**To:** design. **Subject:** kick-off, 5-inch racing quadcopter frame

Club pilots ask us for a light racing frame they can repair between heats. We will sell it bare; the builder adds motors, electronics, camera and battery. Plan on 500 a year.

**It must take**
- four 127 mm propellers, on motors with two M3 holes on a 16 mm circle; each motor gives 20 N and weighs 34 g with its propeller
- a flight stack on a 20 x 20 mm M3 pattern, boards up to 30 mm square, 24 mm tall
- a 14 mm wide camera with M2 side screws and a lens up to 12 mm across, looking 50 to 60 degrees up from level; its screws must be reachable on the assembled frame
- a 240 g lithium pack, strapped underneath by a 12 mm strap, with no screw head standing out against it
- a video antenna, held clear of the propellers

Builder's parts total 0.49 kg, battery included.

**Targets**
- Frame mass: 70 g at most.
- Over the turning propellers: 310 mm wide, 285 mm long at most. Height without battery or motors: 70 mm.
- At speed the craft flies steeply nose-down. Keep the rear propellers out of the front ones' wake as far as we can.
- Crashes are routine. One kind of spare must repair a broken rotor arm at any corner, with hand tools and the flight stack left in place.
- A craft lying upside down must be able to right itself with its motors. Whatever sticks out must survive a 20 N sideways knock.
- Outdoor use, including wet grass.

**Cost:** 60 dollars works cost per frame, with tooling spread over three years.

We are a small sheet-routing and plastics-moulding shop. We neither stock nor cut carbon-fibre sheet, and our printers run rigid filament only.

# The design

**What the brief asks of the structure**

Full thrust is 4 x 20 = 80 N. With 0.49 kg aboard and a frame near 0.06 kg, that is about 146 m/s², so the 240 g battery pulls on its strap with 0.24 x 146 = 35 N. Upside down, the craft weighs 0.55 x 9.81 = 5.4 N. Crash loads cannot be bounded, so I plan for quick repair.

**1. Rotor positions: as close as the propellers allow**

The motors stand 154 mm apart across and 130 mm along. The discs then clear each other by 27 mm and 3 mm, and in plan the front discs clear the camera mount's sleeves by 4.2 mm. The brief's limits would allow 183 x 158 mm, but each leg would grow from 72 to 92 mm beyond its column. Bending goes with length cubed, so it would double.

**2. Two boomerangs on two levels**

- One sheet with four legs is the cheapest layout. One broken leg scraps it, though, and the stack has to come off.
- Four separate arms give a small spare, but each needs at least two fixings to stop it turning.
- A boomerang carries two motors and shares two columns. Turned half round, the same piece serves front and rear: one routing program and one spare.

Both boomerangs on one plate would put the rear discs level with the front ones, nearer to their wake. So the front arm lies on the bottom plate and the rear arm hangs under the top plate. This raises the rear rotors by 22 mm.

Each column holds one 5 mm arm and one 22 mm standoff. Four equal standoffs therefore keep the plates parallel, 27 mm apart, which takes the 24 mm stack.

**3. Sheet material: phenolic laminate**

Carbon is ruled out. Glass-epoxy is stronger, but denser: about 1.85 against 1.4 g/cm³. At equal leg mass it would be 3.8 mm thick and only about a tenth stiffer, taking 18 and 7 GPa. It also costs more and wears cutters faster. The cost aim decides for phenolic.

- **Legs:** 8.5 x 5 mm. Deflection at the motor is 20 x 72³ / (3 x 7,000 x 88.5) = 4 mm.
- **Weakest arm section:** beside the centre screw's hole, where 4.7 mm of width remains. If the arm carries everything there, 20 x 62 / (4.7 x 5² / 6) = 63 MPa, against about 100 MPa flexural strength. This leaves out the stress peak at the hole's edge and fatigue.
- **Top plate:** 2.5 mm, with four windows. Two rotors pull 37 mm beyond the column line, a moment of 1,480 N mm. If that all bent the 16 mm of plate left beside the rear windows, it would see 89 MPa. The columns and bottom plate share it, but this needs a test.
- **Bottom plate:** 3.2 mm, set by the sunk screw heads.

**4. Columns and screws**

The columns stand on a 30 x 56 mm pattern. The standoffs are plain round M4 aluminium spacers, 6 mm across, bought and the same either way up.

An M4 head needs an 8.6 mm countersink to lie flush. That takes 2.2 mm of depth. In the top plate it would leave only 0.3 mm of bore, so there the sink is 7.5 mm, 0.85 mm of bore remains, and the rear heads stand 0.55 mm proud where no battery lies.

Flush leaves nothing for scatter in the routing, and in a crash a proud head could pierce the lithium pack and set it alight. All countersinks in the bottom plate therefore go 0.3 mm deeper than flush: they are 9.2 mm wide for M4 and 7 mm for M3. This leaves 0.7 mm of bore at the M4 screws and 1.3 mm at the M3 ones. Before release, their depth must be tested.

One M3 screw and lock nut also hold the middle of each arm to its plate. They keep the arm in place while the columns are undone. On the rear arm they also resist its tipping, with at most 1,480 / 3.7 = 400 N, or 80 MPa in the thread.

I tighten the M4 screws to 1 N m. Preload is then about 1 / (0.2 x 0.004) = 1,250 N, which puts 99 MPa on the 12.6 mm² under a standoff. I go no higher, to spare the seats in the laminate.

The ten screws are titanium. They weigh 7.8 g where steel would weigh about 13.6 g, and wet grass does not rust them.

**5. Soft parts for what sticks out**

The camera mount and antenna holder are TPU, 95 Shore A. Each grips two standoffs by a 5.8 mm band on the 6 mm diameter. That is a 3.4 % stretch, at which PLA and ABS yield, so our printers' rigid filament will not do. Both parts are moulded. I estimate 20,000 dollars for the two moulds, or 13 dollars a frame over 1,500 frames.

- **Camera mount:** the lens looks 55 degrees up through a 13.6 mm opening, with cheeks 14.2 mm apart. The side screws' 3.8 mm heads pass 0.3 to 0.9 mm ahead of the standoffs, through windows in the sleeves.
- **Righting fin:** it is part of the mount, 4 mm thick, and rises 27.5 mm above the top plate. A rigid fin would pass a crash into the plate; this one folds. I estimate that it starts to fold near 7 N, little above the craft's 5.4 N.
- **Antenna holder:** two stilts set its height, and a tail carries the antenna between the rear discs.

**6. Room for the builder's wiring**

Motor wires are taped along the legs. The strap passes round the bottom plate between the stack's screws. The antenna lead lies in a groove on the tail, with a notch for a cable tie.

**Making list**

| Piece | No. | How made | What that asks of the shape |
|---|---|---|---|
| Arm | 2 | routed, 5 mm phenolic | flat profile, plain holes |
| Top plate | 1 | routed, 2.5 mm phenolic | 1.2 mm notch corners need a small cutter |
| Bottom plate | 1 | routed, 3.2 mm phenolic | all countersinks on one face |
| Camera mount | 1 | injection moulded TPU | parted on its centre plane, two slides |
| Antenna holder | 1 | injection moulded TPU | straight pull, no slides |

Bought: 4 standoffs; M4 countersunk screws, 4 x 16 mm and 2 x 10 mm; 2 M4 x 10 button screws; 2 M3 x 14 countersunk screws; 2 stainless M3 lock nuts.

**Assembly**

1. Lay the front arm on the bottom plate; fit its centre screw and nut.
2. Stand the four standoffs. Fix them from below, long screws in front and short ones behind.
3. Push the antenna holder down until its stilts meet the plate. The builder's stack goes in now.
4. Separately, fix the rear arm under the top plate and slide the camera mount on from the front.
5. Lower this deck, so that the mount's sleeves pass over the front standoffs.
6. Fit two long screws behind and two button screws in front. Use threadlocker on the metal threads only.

To change the rear arm, lift the deck and undo its centre screw. For the front arm, lift the deck and remove the battery, the front standoffs and that arm's centre screw. The stack stays, and the two motors move to the new arm with their leads still connected. The tools are 2 and 2.5 mm keys and a 5.5 mm spanner, with pliers in reserve.

**Check against the brief**

| Target | Verdict |
|---|---|
| 127 mm propellers, motor pattern | met: discs 27 and 3 mm apart; two M3 holes 16 mm apart at each motor |
| Stack, 24 mm tall | met: 27 mm between plates; holes at 20 x 20 mm, and 41 mm between the arms for 30 mm boards |
| Camera fit, angle, screw access | fit and 55 degrees met; screw access to be tested, as the heads pass the standoffs by only 0.3 mm at the rear end of their slots |
| 12 mm strap, no heads against the battery | strap met with stack spacers up to 8 mm across, as 20 - 8 = 12 mm; heads lie 0.3 mm below the plate's face by design; countersink depth is to be tested |
| Antenna clear of propellers | met for the holder, 3.8 mm clear in plan; depends on the antenna fitted |
| 70 g | met by estimate: 58 g |
| 310 x 285 mm | met: 281 x 257 mm |
| 70 mm height | met: 60.2 mm |
| Rear rotors out of the wake | raised 22 mm; effect to be tested |
| 20 N per motor | not shown: peaks at holes and window corners, and fatigue, must be worked out before release, and the sheet thickened if they exceed its strength; then to be tested, top plate first |
| One spare, stack left in place | met |
| Self-righting, 20 N knocks | to be tested |
| Wet grass | metals suit it; cut laminate edges to be tested |
| 60 dollars | not costed: sheet, bought parts, moulding and labour must be added to the 13 dollars of tooling before release; served by phenolic sheet, one arm for both places, stock spacers and a slide-free holder mould |

**Weak spots**

- The legs are soft. With 34 g at the end, 5 N/mm gives about 60 Hz, so handling will be less crisp than on a stiffer frame and the flight controller needs filtering. A test flight must show that this is enough; otherwise the legs must be wider.
- The fin has little margin between carrying the craft and folding. This stays open: if it gives way in the righting test, it must be made thicker.
- Friction alone stops the antenna holder from sliding up the 4.4 mm to the rear arm.
- The round standoffs have no flats. If threadlocker makes one turn with its screw, it must be held with pliers, which reach the front pair only once the deck is off.
- Thick places in the mouldings may show sink marks.

design.py (build123d, millimetres) builds the pieces and their assembly, and ends with product, the parts list, where each made piece names the folder of its shop programs. Its other words: bodies: what moves as one, the first standing still; joins: how the copies of a body hold; order: each copy with the way it comes from, and how far; carries: the load of its use; yearly: how many are made in a year; spec: the ratings, loads, sizes and flows of such a product; tools: tool points with their payload.

FILE: design.py
"""Inch racing quadcopter frame: two boomerang arms on two levels, two plates, four columns and two soft TPU parts.

It is sold bare and has no moving joint: motors, flight stack, camera and battery are the builder's, and each has its seat here.
"""
from math import cos, radians, sin, tan

from build123d import *


# Layout: x to the right and y to the rear, from the middle of the four columns
MOTOR_X, MOTOR_Y = 77, 65                   # rotor axes: 127 mm propeller discs clear each other by 27 and 3
COLUMN_X, COLUMN_Y = 15, 28
KEEPER_Y = 24.3                             # centre screw, which keeps each arm on its plate
TOP_T, ARM_T = 2.5, 5
BOTTOM_T = 3.2                              # 1/8 inch sheet: the heads lie 0.3 mm deep above the battery and leave 0.7 mm of bore
M3_CLEAR, M4_CLEAR = 3.2, 4.2               # close holes: in a crash the shanks bear on them
M3_SINK, M4_SINK = 6.4, 7.5                 # 90 degree countersinks for DIN 7991 heads, within two thirds of the top plate
M3_DEEP, M4_DEEP = 7, 9.2                   # in the bottom plate, 0.3 mm deeper than flush, so that no head stands out against the battery

# Arm
LEG_W, LEG_SWEEP = 8.5, 31.5
BAR_INNER_Y, BAR_X, BAR_R = 20.5, 18, 3     # straight inner edge of the boomerang's middle
ROOT_X, ROOT_R, CROTCH_Y, CROTCH_R = 20.3, 6, 28.4, 14
BOSS_R, BOSS_BLEND = 4.6, 6                 # the outer edge swells round each column
MOTOR_PITCH, MOTOR_RELIEF = 16, 7.2         # 22xx and 23xx motors: two M3 on a 16 mm circle, and room for the shaft's clip
PAD_NECK, PAD_INNER_R, PAD_OUTER_R = 8.3, 12, 22
PAD_LOBE = (3.4, -12, 3.6)                  # corners of the pad about the rotor axis: x, y, radius
PAD_FLANK = [(3.9, -4.8, 8), (6.2, 0, 5), (3.7, 5.4, 10)]
PAD_BUMPER, PAD_SHOULDER = (3.2, 13.8, 0.4), (-3.2, 10.7, 4)
ARM_CHAMFER = 0.3

# Plates
TOP_W, TOP_REAR_EAR_R, TOP_FRONT_EAR_R = 29.6, 5, 4.2
BOTTOM_W, BOTTOM_EAR_R = 32.5, 5.5
FLANK_R, FRONT_FLANK_R = 18, 6              # blends from the ears into the waist
BAY_Y, BAY_R = 28.2, 10                     # hollow between two ears
LAND_R, LAND_BLEND = 4.5, 3                 # land round the centre screw
HORN_X, HORN_ANGLE, HORN_R = 10.2, 33, 0.5
NOTCH_X, NOTCH_Y, NOTCH_R = 9.6, -32.9, 1.2
NOTCH_APEX_Y = -28.2                        # clears the lens
WINDOW_X, WINDOW_W, WINDOW_R = 6.4, 6.8, 2.2
WINDOW_SPANS = [(-23, -3.8), (0.4, 15)]
SLOT_Y, SLOT_L, SLOT_W, SLOT_R = 11, 14.6, 7.3, 2.5
STACK_PITCH = 20                            # 20 x 20 flight stack on countersunk M3 screws
PLATE_CHAMFER = 0.4

# Standoff: a stock round spacer, tapped M4 right through
STANDOFF_D, STANDOFF_L, STANDOFF_EDGE = 6, 22, 0.1

# Sleeves of both TPU parts: they slide on freely, and a short band at the top stretches over the standoff
SLEEVE_BORE, SLEEVE_THROAT = 6.4, 6.1       # the sliding part narrows by its draft
SLEEVE_LEAD = 0.6                           # chamfer of the lower mouth
GRIP_D, GRIP_L = 5.8, 2                     # 15 to 35 N a pair to push on or pull off

# Camera mount: the ring's face lies on z = 0, y runs up the fin and z back along the lens axis
CAMERA_TILT, LENS_Y = 55, -39.8             # the middle of the ring's face is level with the deck
RING_R, LENS_D, RING_DEPTH = 9.3, 13.6, 8.5
BROW, NECK_Y = [(RING_R, 5.3), (4.3, 7.6)], 10   # the ring's shoulders stand in the top plate's notch
FLARE_START, FLARE_ANGLE = 2, 17            # the wings grow out of the ring as a cone
WEB_T = 8.6                                 # and join the sleeves by a web
CHIN_H, CHIN_ANGLE = 5, 45                  # underside of the wings, where it meets the front of the sleeves
SLEEVE_R, SLEEVE_PLAY = 4.5, 0.4            # the play lets the plates seat on the standoffs, never on the sleeves
SLIT_PLAY, SLIT_R = 0.2, 0.5                # round the top plate's edge, and the fillet at the fin's root
CAMERA_W, CAMERA_PLAY, CHEEK_DEPTH = 14, 0.2, 21   # 14 mm nano camera
CAMERA_SCREW_D, CAMERA_SCREW_Z, CAMERA_SCREW_TRAVEL = 2.4, 11, 1   # slots for its M2 side screws, whose 3.8 heads pass ahead of the standoffs
ACCESS_W, ACCESS_R, ACCESS_START = 5.2, 2.4, 8     # windows in the sleeves, for the heads of those screws and their key
ACCESS_WALL, SILL_H = 1, 10                 # each ends at a wall this far ahead of its column, and at a level sill
FIN_T, FIN_TIP, FIN_TIP_R = 4, 48, 1.2
FIN_TIP_DEPTH, FIN_BUTT, FIN_HEEL_Y, FIN_HOLLOW_R = 1.5, 4.5, -2, 30   # trailing edge: an upright land, then a hollow
FIN_LEAD = 0.8                              # chamfer under the heel, which rides up onto the top plate
FOOT_Y, FOOT_DEPTH = 40, 22                 # the neck runs on as a flared foot, against knocks from the side

# Antenna holder: its sleeves end on z = 0, and y runs back from the rear columns
HOLDER_LIFT, HOLDER_H, HOLDER_R = 10.5, 7.1, 4.3
STILT_W, STILT_T, STILT_DRAFT = 4.4, 2.4, 1   # a stilt behind each standoff sets that height from the bottom plate
BRIDGE_X, BRIDGE_Y, BRIDGE_T, BRIDGE_R = 11.5, 7.2, 4, 4
TAIL_T, TAIL_END, TAIL_H = 4.4, 31, 16.1
TAIL_STEP_Y, TAIL_CREST, TAIL_BROW_Y = 18, (18.6, 11.3), 26.5
TAIL_HEEL_Y, TAIL_NOSE_H = 18, 3.4          # underside
EYE_D, EYE_Y = 2.4, 28.5                    # the antenna's stem is lashed through it
GROOVE_W, GROOVE_DEPTH = 2, 1               # the antenna's lead lies in it
TIE_W, TIE_DEPTH, TIE_Y = 3, 1, 14          # notch under the tail for a 2.5 mm cable tie

# Screws: thread, pitch, head diameter, head height, key
M3_FLAT, M4_FLAT, M4_BUTTON = (3, 0.5, 6, 1.7, 2), (4, 0.7, 8, 2.3, 2.5), (4, 0.7, 7.6, 2.2, 2.5)
LONG_L, SHORT_L, BUTTON_L, KEEPER_L = 16, 10, 10, 14   # 1.7 diameters or more in the aluminium, and right through the nuts' nylon
SOCKET_DEPTH, BUTTON_RIM, BUTTON_CROWN_D, BUTTON_DOME_R = 1.5, 0.35, 3.3, 4
NUT_AF, NUT_HEX_H, NUT_H, NUT_COLLAR_D, NUT_CRIMP_R = 5.5, 2.4, 4, 5.2, 0.5


def proud(screw, sink):
    """How far a countersunk head stands out of its plate."""
    d, _, _, head_h, _ = screw
    return head_h - (sink - d) / 2


# Levels: the frame stands on its bottom plate
FLOOR_Z = BOTTOM_T
FRONT_PAD_Z = FLOOR_Z + ARM_T
REAR_ARM_Z = FLOOR_Z + STANDOFF_L
REAR_PAD_Z = REAR_ARM_Z + ARM_T             # also the underside of the top plate
DECK_Z = REAR_PAD_Z + TOP_T
LENS = Plane((0, LENS_Y, DECK_Z), x_dir=(-1, 0, 0), z_dir=(0, cos(radians(CAMERA_TILT)), -sin(radians(CAMERA_TILT))))

# As the tilted camera mount sees them: the frame's floor, the lower mouths of its sleeves, and the underside of its wings
FRAME = Plane(LENS.location.inverse())
MOUTHS = Plane(FRAME.location * Location((0, -COLUMN_Y, FRONT_PAD_Z + SLEEVE_PLAY)))
CHIN = Plane(FRAME.location * Location((0, -COLUMN_Y - SLEEVE_R, FRONT_PAD_Z + CHIN_H), (-CHIN_ANGLE, 0, 0)))
SLEEVE_L = STANDOFF_L - SLEEVE_PLAY

SIDES = (-1, 1)
ON_BASE = (Align.CENTER, Align.CENTER, Align.MIN)
FRONT_COLUMNS = [(s * COLUMN_X, -COLUMN_Y) for s in SIDES]
REAR_COLUMNS = [(s * COLUMN_X, COLUMN_Y) for s in SIDES]
KEEPER = (0, KEEPER_Y)
MOTORS = [(s * MOTOR_X, MOTOR_Y) for s in SIDES]
MOTOR_HOLES = [(x, y + s * MOTOR_PITCH / 2) for x, y in MOTORS for s in SIDES]
STACK_HOLES = [(a * STACK_PITCH / 2, b * STACK_PITCH / 2) for a in SIDES for b in SIDES]


def both_sides(half):
    """The points of a right half, followed by those of the left half on the way back."""
    return [(x, y) for x, y, *_ in half] + [(-x, y) for x, y, *_ in reversed(half) if x]


def round_corners(sketch, corners):
    """Fillets the corner nearest to each (x, y, radius), and its twin across the centre line."""
    for x, y, radius in corners:
        for side in SIDES if x else (1,):
            fillet(sketch.vertices().sort_by_distance((side * x, y, 0))[0], radius)


def on_leg(x, edge):
    """The point at x on a leg's inner (-1) or outer (1) edge; the leg points at its rotor axis."""
    sweep = radians(LEG_SWEEP)
    return x, MOTOR_Y + (x - MOTOR_X) * tan(sweep) + edge * LEG_W / 2 / cos(sweep)


def arm_outline():
    pad = [(MOTOR_X + x, MOTOR_Y + y, r) for x, y, r in (PAD_LOBE, *PAD_FLANK, PAD_BUMPER, PAD_SHOULDER)]
    corners = [(BAR_X, BAR_INNER_Y, BAR_R), (*on_leg(ROOT_X, -1), ROOT_R),
               (*on_leg(MOTOR_X - PAD_NECK, -1), PAD_INNER_R), *pad, (*on_leg(MOTOR_X - PAD_NECK, 1), PAD_OUTER_R)]
    with BuildSketch() as outline:
        Polygon(*both_sides([*corners, on_leg(COLUMN_X, 1), (COLUMN_X, CROTCH_Y)]), align=None)
        with Locations(*REAR_COLUMNS):
            Circle(BOSS_R)
        round_corners(outline, [*corners, (*on_leg(COLUMN_X, 1), BOSS_BLEND), (COLUMN_X - BOSS_R, CROTCH_Y, CROTCH_R)])
    return outline.sketch


def make_arm():
    """Boomerang with a motor pad at each end; the front arm is the same piece turned round."""
    with BuildPart() as arm:
        extrude(arm_outline(), ARM_T)
        chamfer(arm.edges().group_by(Axis.Z)[-1], ARM_CHAMFER)
        with Locations(*MOTORS):
            Hole(MOTOR_RELIEF / 2)
        with Locations(*MOTOR_HOLES, KEEPER):
            Hole(M3_CLEAR / 2)
        with Locations(*REAR_COLUMNS):
            Hole(M4_CLEAR / 2)
    return arm.part


def plate_end(width, ear_r):
    """Half a plate: its waist, two ears, and between them the bay with the centre screw's land."""
    with BuildSketch() as end:
        Rectangle(width, BAY_Y, align=(Align.CENTER, Align.MIN))
        with Locations(*REAR_COLUMNS):
            Circle(ear_r)
        with Locations(KEEPER):
            Circle(LAND_R)
        round_corners(end, [(width / 2, COLUMN_Y - ear_r, FLANK_R), (COLUMN_X - ear_r, BAY_Y, BAY_R), (LAND_R / 2, BAY_Y, LAND_BLEND)])
    return end.sketch


def top_outline():
    """Ears and bay behind; in front two horns, with the notch for the lens ring between them."""
    slope = radians(HORN_ANGLE)
    ear = (COLUMN_X + TOP_FRONT_EAR_R * sin(slope), -COLUMN_Y - TOP_FRONT_EAR_R * cos(slope))
    horn = (HORN_X, ear[1] - (ear[0] - HORN_X) * tan(slope))
    with BuildSketch() as outline:
        with BuildLine():
            Polyline(*both_sides([(NOTCH_X, NOTCH_Y), horn, ear, (TOP_W / 2, -COLUMN_Y), (TOP_W / 2, 0)]))
            ThreePointArc((-NOTCH_X, NOTCH_Y), (0, NOTCH_APEX_Y), (NOTCH_X, NOTCH_Y))
        make_face()
        with Locations(*FRONT_COLUMNS):
            Circle(TOP_FRONT_EAR_R)
        round_corners(outline, [(TOP_W / 2, TOP_FRONT_EAR_R - COLUMN_Y, FRONT_FLANK_R), (*horn, HORN_R), (NOTCH_X, NOTCH_Y, NOTCH_R)])
        add(plate_end(TOP_W, TOP_REAR_EAR_R))
    return outline.sketch


def top_windows():
    with BuildSketch() as windows:
        for y0, y1 in WINDOW_SPANS:
            with Locations(*[(s * WINDOW_X, (y0 + y1) / 2) for s in SIDES]):
                RectangleRounded(WINDOW_W, y1 - y0, WINDOW_R)
    return windows.sketch


def make_top_plate():
    with BuildPart() as plate:
        extrude(top_outline(), TOP_T, dir=(0, 0, 1))
        extrude(top_windows(), TOP_T, mode=Mode.SUBTRACT)
        chamfer(plate.edges().group_by(Axis.Z)[-1], PLATE_CHAMFER)
        with Locations(Plane.XY.offset(TOP_T)):
            with Locations(*FRONT_COLUMNS):
                Hole(M4_CLEAR / 2)
            with Locations(*REAR_COLUMNS):
                CounterSinkHole(M4_CLEAR / 2, M4_SINK / 2, counter_sink_angle=90)
            with Locations(KEEPER):
                CounterSinkHole(M3_CLEAR / 2, M3_SINK / 2, counter_sink_angle=90)
    return plate.part


def bottom_outline():
    with BuildSketch() as outline:
        add(plate_end(BOTTOM_W, BOTTOM_EAR_R))
        mirror(about=Plane.XZ)
    return outline.sketch


def bottom_slots():
    with BuildSketch() as slots:
        with GridLocations(0, 2 * SLOT_Y, 1, 2):
            RectangleRounded(SLOT_W, SLOT_L, SLOT_R)
    return slots.sketch


def make_bottom_plate():
    """Drawn with its battery side up, as it is routed."""
    with BuildPart() as plate:
        extrude(bottom_outline(), BOTTOM_T, dir=(0, 0, 1))
        extrude(bottom_slots(), BOTTOM_T, mode=Mode.SUBTRACT)
        chamfer(plate.edges().group_by(Axis.Z)[-1], PLATE_CHAMFER)
        with Locations(Plane.XY.offset(BOTTOM_T)):
            with Locations(*FRONT_COLUMNS, *REAR_COLUMNS):
                CounterSinkHole(M4_CLEAR / 2, M4_DEEP / 2, counter_sink_angle=90)
            with Locations(*STACK_HOLES, KEEPER):
                CounterSinkHole(M3_CLEAR / 2, M3_DEEP / 2, counter_sink_angle=90)
    return plate.part


def make_standoff():
    with BuildPart() as standoff:
        Cylinder(STANDOFF_D / 2, STANDOFF_L, align=ON_BASE)
        Hole(M4_FLAT[0] / 2)
        chamfer(standoff.edges().filter_by(GeomType.CIRCLE), STANDOFF_EDGE)
    return standoff.part


def sleeve_bores(mouths, length):
    """The room in a pair of sleeves, from the plane of their lower mouths up: lead-in, sliding bore, ramp and gripping band."""
    bore, throat, grip = SLEEVE_BORE / 2, SLEEVE_THROAT / 2, GRIP_D / 2
    with BuildPart() as room:
        with BuildSketch(Plane.XZ):
            Polygon((0, 0), (bore + SLEEVE_LEAD, 0), (bore, SLEEVE_LEAD), (throat, length - GRIP_L - SLEEVE_LEAD),
                    (grip, length - GRIP_L), (grip, length), (0, length), align=None)
        revolve(axis=Axis.Z)
    return [mouths.location * Location((side * COLUMN_X, 0)) * room.part for side in SIDES]


def turtle_fin():
    """The blade on which the upturned craft rocks back over; its foot lies on the top plate's rib, and it folds under a blow."""
    heel, sole, toe = (LENS.to_local_coords(Vector(0, y, DECK_Z + rise)) for y, rise in ((FIN_HEEL_Y, FIN_LEAD), (FIN_HEEL_Y - FIN_LEAD, 0), (NOTCH_Y, 0)))
    butt = Vector(0, FIN_TIP, FIN_TIP_DEPTH) - FRAME.z_dir * FIN_BUTT
    shoulder = BROW[-1]
    with BuildPart() as fin:
        with BuildSketch():
            with Locations((0, shoulder[1])):
                Rectangle(FIN_T, FIN_TIP - shoulder[1], align=(Align.CENTER, Align.MIN))
        extrude(amount=FOOT_DEPTH)
        fillet(fin.edges().filter_by(Axis.Z).group_by(Axis.Y)[-1], FIN_TIP_R)
        for depth, neck_y in ((0, NECK_Y), (FOOT_DEPTH, FOOT_Y)):
            with BuildSketch(Plane.XY.offset(depth)):
                Polygon(*both_sides([shoulder, (FIN_T / 2, neck_y)]), align=None)
        loft()
        with BuildSketch(Plane.YZ):
            with BuildLine():
                Polyline((heel.Y, heel.Z), (sole.Y, sole.Z), (toe.Y, toe.Z), (toe.Y, 0), (FIN_TIP, 0), (FIN_TIP, FIN_TIP_DEPTH), (butt.Y, butt.Z))
                RadiusArc((butt.Y, butt.Z), (heel.Y, heel.Z), FIN_HOLLOW_R)
            make_face()
        extrude(amount=RING_R, both=True, mode=Mode.INTERSECT)
    return fin.part


def plate_slit():
    """The top plate's room in the camera mount."""
    with BuildPart() as slit:
        with BuildSketch(FRAME.offset(REAR_PAD_Z)):
            offset(top_outline(), SLIT_PLAY)
        extrude(amount=TOP_T)
        fillet(slit.faces().sort_by(Axis((0, 0, 0), FRAME.z_dir))[-1].edges(), SLIT_R)
    return slit.part


def screw_access():
    """The room of the camera's side screws: a slot through each cheek, and outside it a window in the wing and the sleeve."""
    wall = Plane(FRAME.location * Location((0, -COLUMN_Y - ACCESS_WALL, 0), (90, 0, 0)))
    with BuildPart() as access:
        with BuildSketch(Plane.YZ.offset(RING_R)):
            with Locations((0, ACCESS_START)):
                RectangleRounded(ACCESS_W, CHEEK_DEPTH, ACCESS_R, align=(Align.CENTER, Align.MIN))
        extrude(amount=COLUMN_X)
        split(bisect_by=wall)
        split(bisect_by=FRAME.offset(FRONT_PAD_Z + SILL_H))
        with BuildSketch(Plane.YZ.offset(RING_R)):
            with Locations((0, CAMERA_SCREW_Z)):
                SlotCenterToCenter(CAMERA_SCREW_TRAVEL, CAMERA_SCREW_D, rotation=90)
        extrude(amount=(CAMERA_W + CAMERA_PLAY) / 2 - RING_R)
        mirror(about=Plane.YZ)
    return access.part


def make_camera_mount():
    """Lens ring, wings, two sleeves and the turtle fin in one piece; the top plate's notch slides in under the fin."""
    web_back = Plane(FRAME.location * Location((0, WEB_T / 2 - COLUMN_Y, 0), (90, 0, 0)))
    flare_h = CHEEK_DEPTH - FLARE_START
    with BuildPart() as mount:
        # wings
        with Locations((0, 0, FLARE_START)):
            Cone(RING_R, RING_R + flare_h * tan(radians(FLARE_ANGLE)), flare_h, align=ON_BASE)
        split(bisect_by=web_back)
        split(bisect_by=FRAME.offset(REAR_PAD_Z), keep=Keep.BOTTOM)
        with BuildSketch(MOUTHS):
            Rectangle(2 * COLUMN_X, WEB_T)
        extrude(amount=SLEEVE_L)
        split(bisect_by=CHIN)
        split(bisect_by=Plane.XY.offset(CHEEK_DEPTH), keep=Keep.BOTTOM)
        # lens ring with its shoulders, and the camera's room behind it
        with Locations((0, 0, RING_DEPTH)):
            Box(CAMERA_W + CAMERA_PLAY, 2 * CHEEK_DEPTH, CHEEK_DEPTH, align=ON_BASE, mode=Mode.SUBTRACT)
        with BuildSketch():
            with BuildLine():
                Polyline(*both_sides([(RING_R, 0), *BROW, (FIN_T / 2, NECK_Y)]))
                ThreePointArc((-RING_R, 0), (0, -RING_R), (RING_R, 0))
            make_face()
        extrude(amount=RING_DEPTH)
        add(turtle_fin())
        Cylinder(LENS_D / 2, RING_DEPTH, align=ON_BASE, mode=Mode.SUBTRACT)
        # sleeves
        with BuildSketch(MOUTHS):
            with GridLocations(2 * COLUMN_X, 0, 2, 1):
                Circle(SLEEVE_R)
        extrude(amount=SLEEVE_L)
        add(sleeve_bores(MOUTHS, SLEEVE_L), mode=Mode.SUBTRACT)
        add(plate_slit(), mode=Mode.SUBTRACT)
        add(screw_access(), mode=Mode.SUBTRACT)
    return mount.part


def make_antenna_holder():
    """Two sleeves on stilts, a bridge behind the rear arm's nut, and a tail that carries the antenna between the propellers."""
    brow = (TAIL_BROW_Y, TAIL_H)
    with BuildPart() as holder:
        with BuildSketch():
            with BuildLine():
                FilletPolyline(*both_sides([(COLUMN_X, 0), (BRIDGE_X, BRIDGE_Y)]), radius=BRIDGE_R)
            trace(line_width=BRIDGE_T)
            with GridLocations(2 * COLUMN_X, 0, 2, 1):
                Circle(HOLDER_R)
        extrude(amount=HOLDER_H, dir=(0, 0, 1))
        with BuildSketch() as stilts:
            with Locations(*[(side * COLUMN_X, SLEEVE_BORE / 2 + SLEEVE_LEAD) for side in SIDES]):
                Rectangle(STILT_W, STILT_T, align=(Align.CENTER, Align.MIN))
        extrude(amount=HOLDER_H)
        extrude(stilts.sketch, -HOLDER_LIFT, taper=STILT_DRAFT)
        add(sleeve_bores(Plane.XY, HOLDER_H), mode=Mode.SUBTRACT)
        with BuildSketch(Plane.YZ):
            Polygon((BRIDGE_Y, 0), (TAIL_HEEL_Y, 0), (TAIL_END, TAIL_H - TAIL_NOSE_H), (TAIL_END, TAIL_H), brow,
                    TAIL_CREST, (TAIL_STEP_Y, HOLDER_H), (BRIDGE_Y, HOLDER_H), align=None)
            with Locations((TIE_Y, 0)):
                Rectangle(TIE_W, 2 * TIE_DEPTH, mode=Mode.SUBTRACT)
        extrude(amount=TAIL_T / 2, both=True)
        with BuildSketch(Plane.YZ):
            Polygon((TAIL_STEP_Y, TAIL_CREST[1] - GROOVE_DEPTH), (TAIL_BROW_Y, TAIL_H - GROOVE_DEPTH), brow, (TAIL_STEP_Y, TAIL_H), align=None)
        extrude(amount=GROOVE_W / 2, both=True, mode=Mode.SUBTRACT)
        with Locations((0, EYE_Y, TAIL_H)):
            Hole(EYE_D / 2)
    return holder.part


def flat_screw(screw, length):
    """DIN 7991, with the top of its head on z = 0."""
    d, pitch, head_d, head_h, key = screw
    rim = head_h - (head_d - d) / 2
    with BuildPart() as part:
        with BuildSketch(Plane.XZ):
            Polygon((0, 0), (0, -length), ((d - pitch) / 2, -length), (d / 2, pitch / 2 - length),
                    (d / 2, -head_h), (head_d / 2, -rim), (head_d / 2, 0), align=None)
        revolve(axis=Axis.Z)
        with BuildSketch():
            RegularPolygon(key / 2, 6, major_radius=False)
        extrude(amount=-SOCKET_DEPTH, mode=Mode.SUBTRACT)
    return part.part


def make_long_screw():
    return flat_screw(M4_FLAT, LONG_L)


def make_short_screw():
    return flat_screw(M4_FLAT, SHORT_L)


def make_keeper_screw():
    return flat_screw(M3_FLAT, KEEPER_L)


def make_button_screw():
    """ISO 7380, with the underside of its head on z = 0."""
    d, pitch, head_d, head_h, key = M4_BUTTON
    rim, crown = (head_d / 2, BUTTON_RIM), (BUTTON_CROWN_D / 2, head_h)
    with BuildPart() as screw:
        with BuildSketch(Plane.XZ):
            with BuildLine():
                Polyline(crown, (0, head_h), (0, -BUTTON_L), ((d - pitch) / 2, -BUTTON_L), (d / 2, pitch / 2 - BUTTON_L), (d / 2, 0), (head_d / 2, 0), rim)
                RadiusArc(crown, rim, BUTTON_DOME_R)
            make_face()
        revolve(axis=Axis.Z)
        with BuildSketch(Plane.XY.offset(head_h)):
            RegularPolygon(key / 2, 6, major_radius=False)
        extrude(amount=-SOCKET_DEPTH, mode=Mode.SUBTRACT)
    return screw.part


def make_lock_nut():
    """ISO 10511, with a nylon insert."""
    with BuildPart() as nut:
        Cylinder(NUT_COLLAR_D / 2, NUT_H, align=ON_BASE)
        fillet(nut.edges().sort_by(Axis.Z)[-1], NUT_CRIMP_R)
        with BuildSketch():
            RegularPolygon(NUT_AF / 2, 6, major_radius=False, rotation=30)
        extrude(amount=NUT_HEX_H)
        Hole(M3_FLAT[0] / 2)
    return nut.part


if __name__ == "__main__":
    arm, standoff, lock_nut = make_arm(), make_standoff(), make_lock_nut()
    long_screw, short_screw, button_screw, keeper_screw = make_long_screw(), make_short_screw(), make_button_screw(), make_keeper_screw()
    over, about = (180, 0, 0), (0, 0, 180)
    assembly = Compound(children=[
        Location((0, 0, FLOOR_Z), over) * make_bottom_plate(),  # Bottom plate-1
        Location((0, 0, REAR_PAD_Z)) * make_top_plate(),  # Top plate-1
        Location((0, 0, FLOOR_Z), about) * arm,  # Arm-1
        Location((0, 0, REAR_ARM_Z)) * arm,  # Arm-2
        *[Location((x, y, FRONT_PAD_Z)) * standoff for x, y in FRONT_COLUMNS],  # Standoff
        *[Location((x, y, FLOOR_Z)) * standoff for x, y in REAR_COLUMNS],  # Standoff
        LENS.location * make_camera_mount(),  # Camera mount-1
        Location((0, COLUMN_Y, FLOOR_Z + HOLDER_LIFT)) * make_antenna_holder(),  # Antenna holder-1
        *[Location((x, y, -proud(M4_FLAT, M4_DEEP)), over) * long_screw for x, y in FRONT_COLUMNS],  # Long screw
        *[Location((x, y, DECK_Z + proud(M4_FLAT, M4_SINK))) * long_screw for x, y in REAR_COLUMNS],  # Long screw
        *[Location((x, y, -proud(M4_FLAT, M4_DEEP)), over) * short_screw for x, y in REAR_COLUMNS],  # Short screw
        *[Location((x, y, DECK_Z)) * button_screw for x, y in FRONT_COLUMNS],  # Button screw
        Location((0, -KEEPER_Y, -proud(M3_FLAT, M3_DEEP)), over) * keeper_screw,  # Keeper screw-1
        Location((0, KEEPER_Y, DECK_Z + proud(M3_FLAT, M3_SINK))) * keeper_screw,  # Keeper screw-2
        Location((0, -KEEPER_Y, FRONT_PAD_Z)) * lock_nut,  # Lock nut-1
        Location((0, KEEPER_Y, REAR_ARM_Z), over) * lock_nut,  # Lock nut-2
    ])

LAMINATE = "phenolic laminate"
ELASTOMER = "TPU"
TITANIUM = "titanium grade 2"
CARBON, BLACK = "#28292c plastic", "#101012 plastic"
THRUST, PAYLOAD_KG = 20, 0.49   # newtons of one motor at full throttle; motors, electronics and battery
KNOCK = 20                      # newtons on the tip of the fin or the tail
UP, DOWN, AHEAD = [0, 0, 1], [0, 0, -1], [0, -1, 0]


def bought_flat_screw(screw, length, grams):
    d, pitch, _, head_h, _ = screw
    return {"bought": f"DIN 7991 countersunk socket screw M{d}x{length}, titanium", "material": "titanium", "finish": TITANIUM, "grams": grams,
            "threads": [{"male": True, "d": d, "pitch": pitch, "from": [0, 0, -head_h], "to": [0, 0, -length]}]}


product = {
    "name": "Inch racing quadcopter frame",
    "yearly": 500,
    "pieces": {
        "Arm": {"folder": "arm", "material": LAMINATE, "finish": CARBON},
        "Top plate": {"folder": "top_plate", "material": LAMINATE, "finish": CARBON},
        "Bottom plate": {"folder": "bottom_plate", "material": LAMINATE, "finish": CARBON},
        "Standoff": {"bought": f"aluminium round spacer M4 x {STANDOFF_L}, threaded, outside {STANDOFF_D}", "material": "aluminium", "finish": "black anodised", "grams": 1.1,
                     "threads": [{"male": False, "d": M4_FLAT[0], "pitch": M4_FLAT[1], "from": [0, 0, 0], "to": [0, 0, STANDOFF_L]}]},
        "Camera mount": {"folder": "camera_mount", "material": ELASTOMER, "finish": BLACK},
        "Antenna holder": {"folder": "antenna_holder", "material": ELASTOMER, "finish": BLACK},
        "Long screw": bought_flat_screw(M4_FLAT, LONG_L, 1),
        "Short screw": bought_flat_screw(M4_FLAT, SHORT_L, 0.7),
        "Keeper screw": bought_flat_screw(M3_FLAT, KEEPER_L, 0.45),
        "Button screw": {"bought": f"ISO7380 M4x{BUTTON_L}", "material": "titanium", "finish": TITANIUM, "grams": 0.75},
        "Lock nut": {"bought": "ISO10511 M3", "finish": "stainless steel 304"},
    },
    "bodies": {"frame": []},  # one rigid body: as sold it has no drive, board or cable
    "joins": [["Camera mount-1", "Standoff-1", "press"], ["Camera mount-1", "Standoff-2", "press"],
              ["Antenna holder-1", "Standoff-3", "press"], ["Antenna holder-1", "Standoff-4", "press"]],
    # The eight M4 screws go in at 1 N m, as the seats in the laminate allow, with medium threadlocker, which is no piece or join here
    "order": [
        {"put": ["Bottom plate-1"]},
        {"put": ["Arm-1"], "from": UP, "travel": 20},
        {"put": ["Keeper screw-1"], "from": DOWN, "travel": 20},
        {"put": ["Lock nut-1"], "from": UP, "travel": 20},
        {"put": ["Standoff-1", "Standoff-2", "Standoff-3", "Standoff-4"], "from": UP, "travel": 20},
        {"put": ["Long screw-1", "Long screw-2", "Short screw-1", "Short screw-2"], "from": DOWN, "travel": 20},
        {"put": ["Antenna holder-1"], "from": UP, "travel": 30},
        {"group": "deck", "steps": [
            {"put": ["Top plate-1"]},
            {"put": ["Arm-2"], "from": DOWN, "travel": 20},
            {"put": ["Keeper screw-2"], "from": UP, "travel": 20},
            {"put": ["Lock nut-2"], "from": DOWN, "travel": 20},
            {"put": ["Camera mount-1"], "from": AHEAD, "travel": 50}]},
        {"put": ["@deck"], "from": UP, "travel": 40},
        {"put": ["Long screw-3", "Long screw-4", "Button screw-1", "Button screw-2"], "from": UP, "travel": 20},
    ],
    "tools": [{"on": "Bottom plate-1", "at": [0, 0, 0], "payload_kg": PAYLOAD_KG}],
    "carries": [{"on": ["Bottom plate-1"], "newtons": 4 * THRUST}],  # all the thrust; in flight the battery hangs from this plate by a strap
    "spec": {
        "grams": 58,
        "mates": [["Arm-1", f"PCD {MOTOR_PITCH}"], ["Arm-2", f"PCD {MOTOR_PITCH}"], ["Bottom plate-1", f"holes {STACK_PITCH}"]],
        "loads": [{"on": copy, "newtons": THRUST, "way": UP, "at": [x, way * y, z]}
                  for copy, way, z in (("Arm-1", -1, FRONT_PAD_Z), ("Arm-2", 1, REAR_PAD_Z)) for x, y in MOTORS]
                 + [{"on": "Camera mount-1", "newtons": KNOCK, "way": [1, 0, 0], "at": list(LENS.from_local_coords((0, FIN_TIP, 0)))},
                    {"on": "Antenna holder-1", "newtons": KNOCK, "way": [1, 0, 0], "at": [0, COLUMN_Y + TAIL_END, FLOOR_Z + HOLDER_LIFT + TAIL_H]}],
    },
}
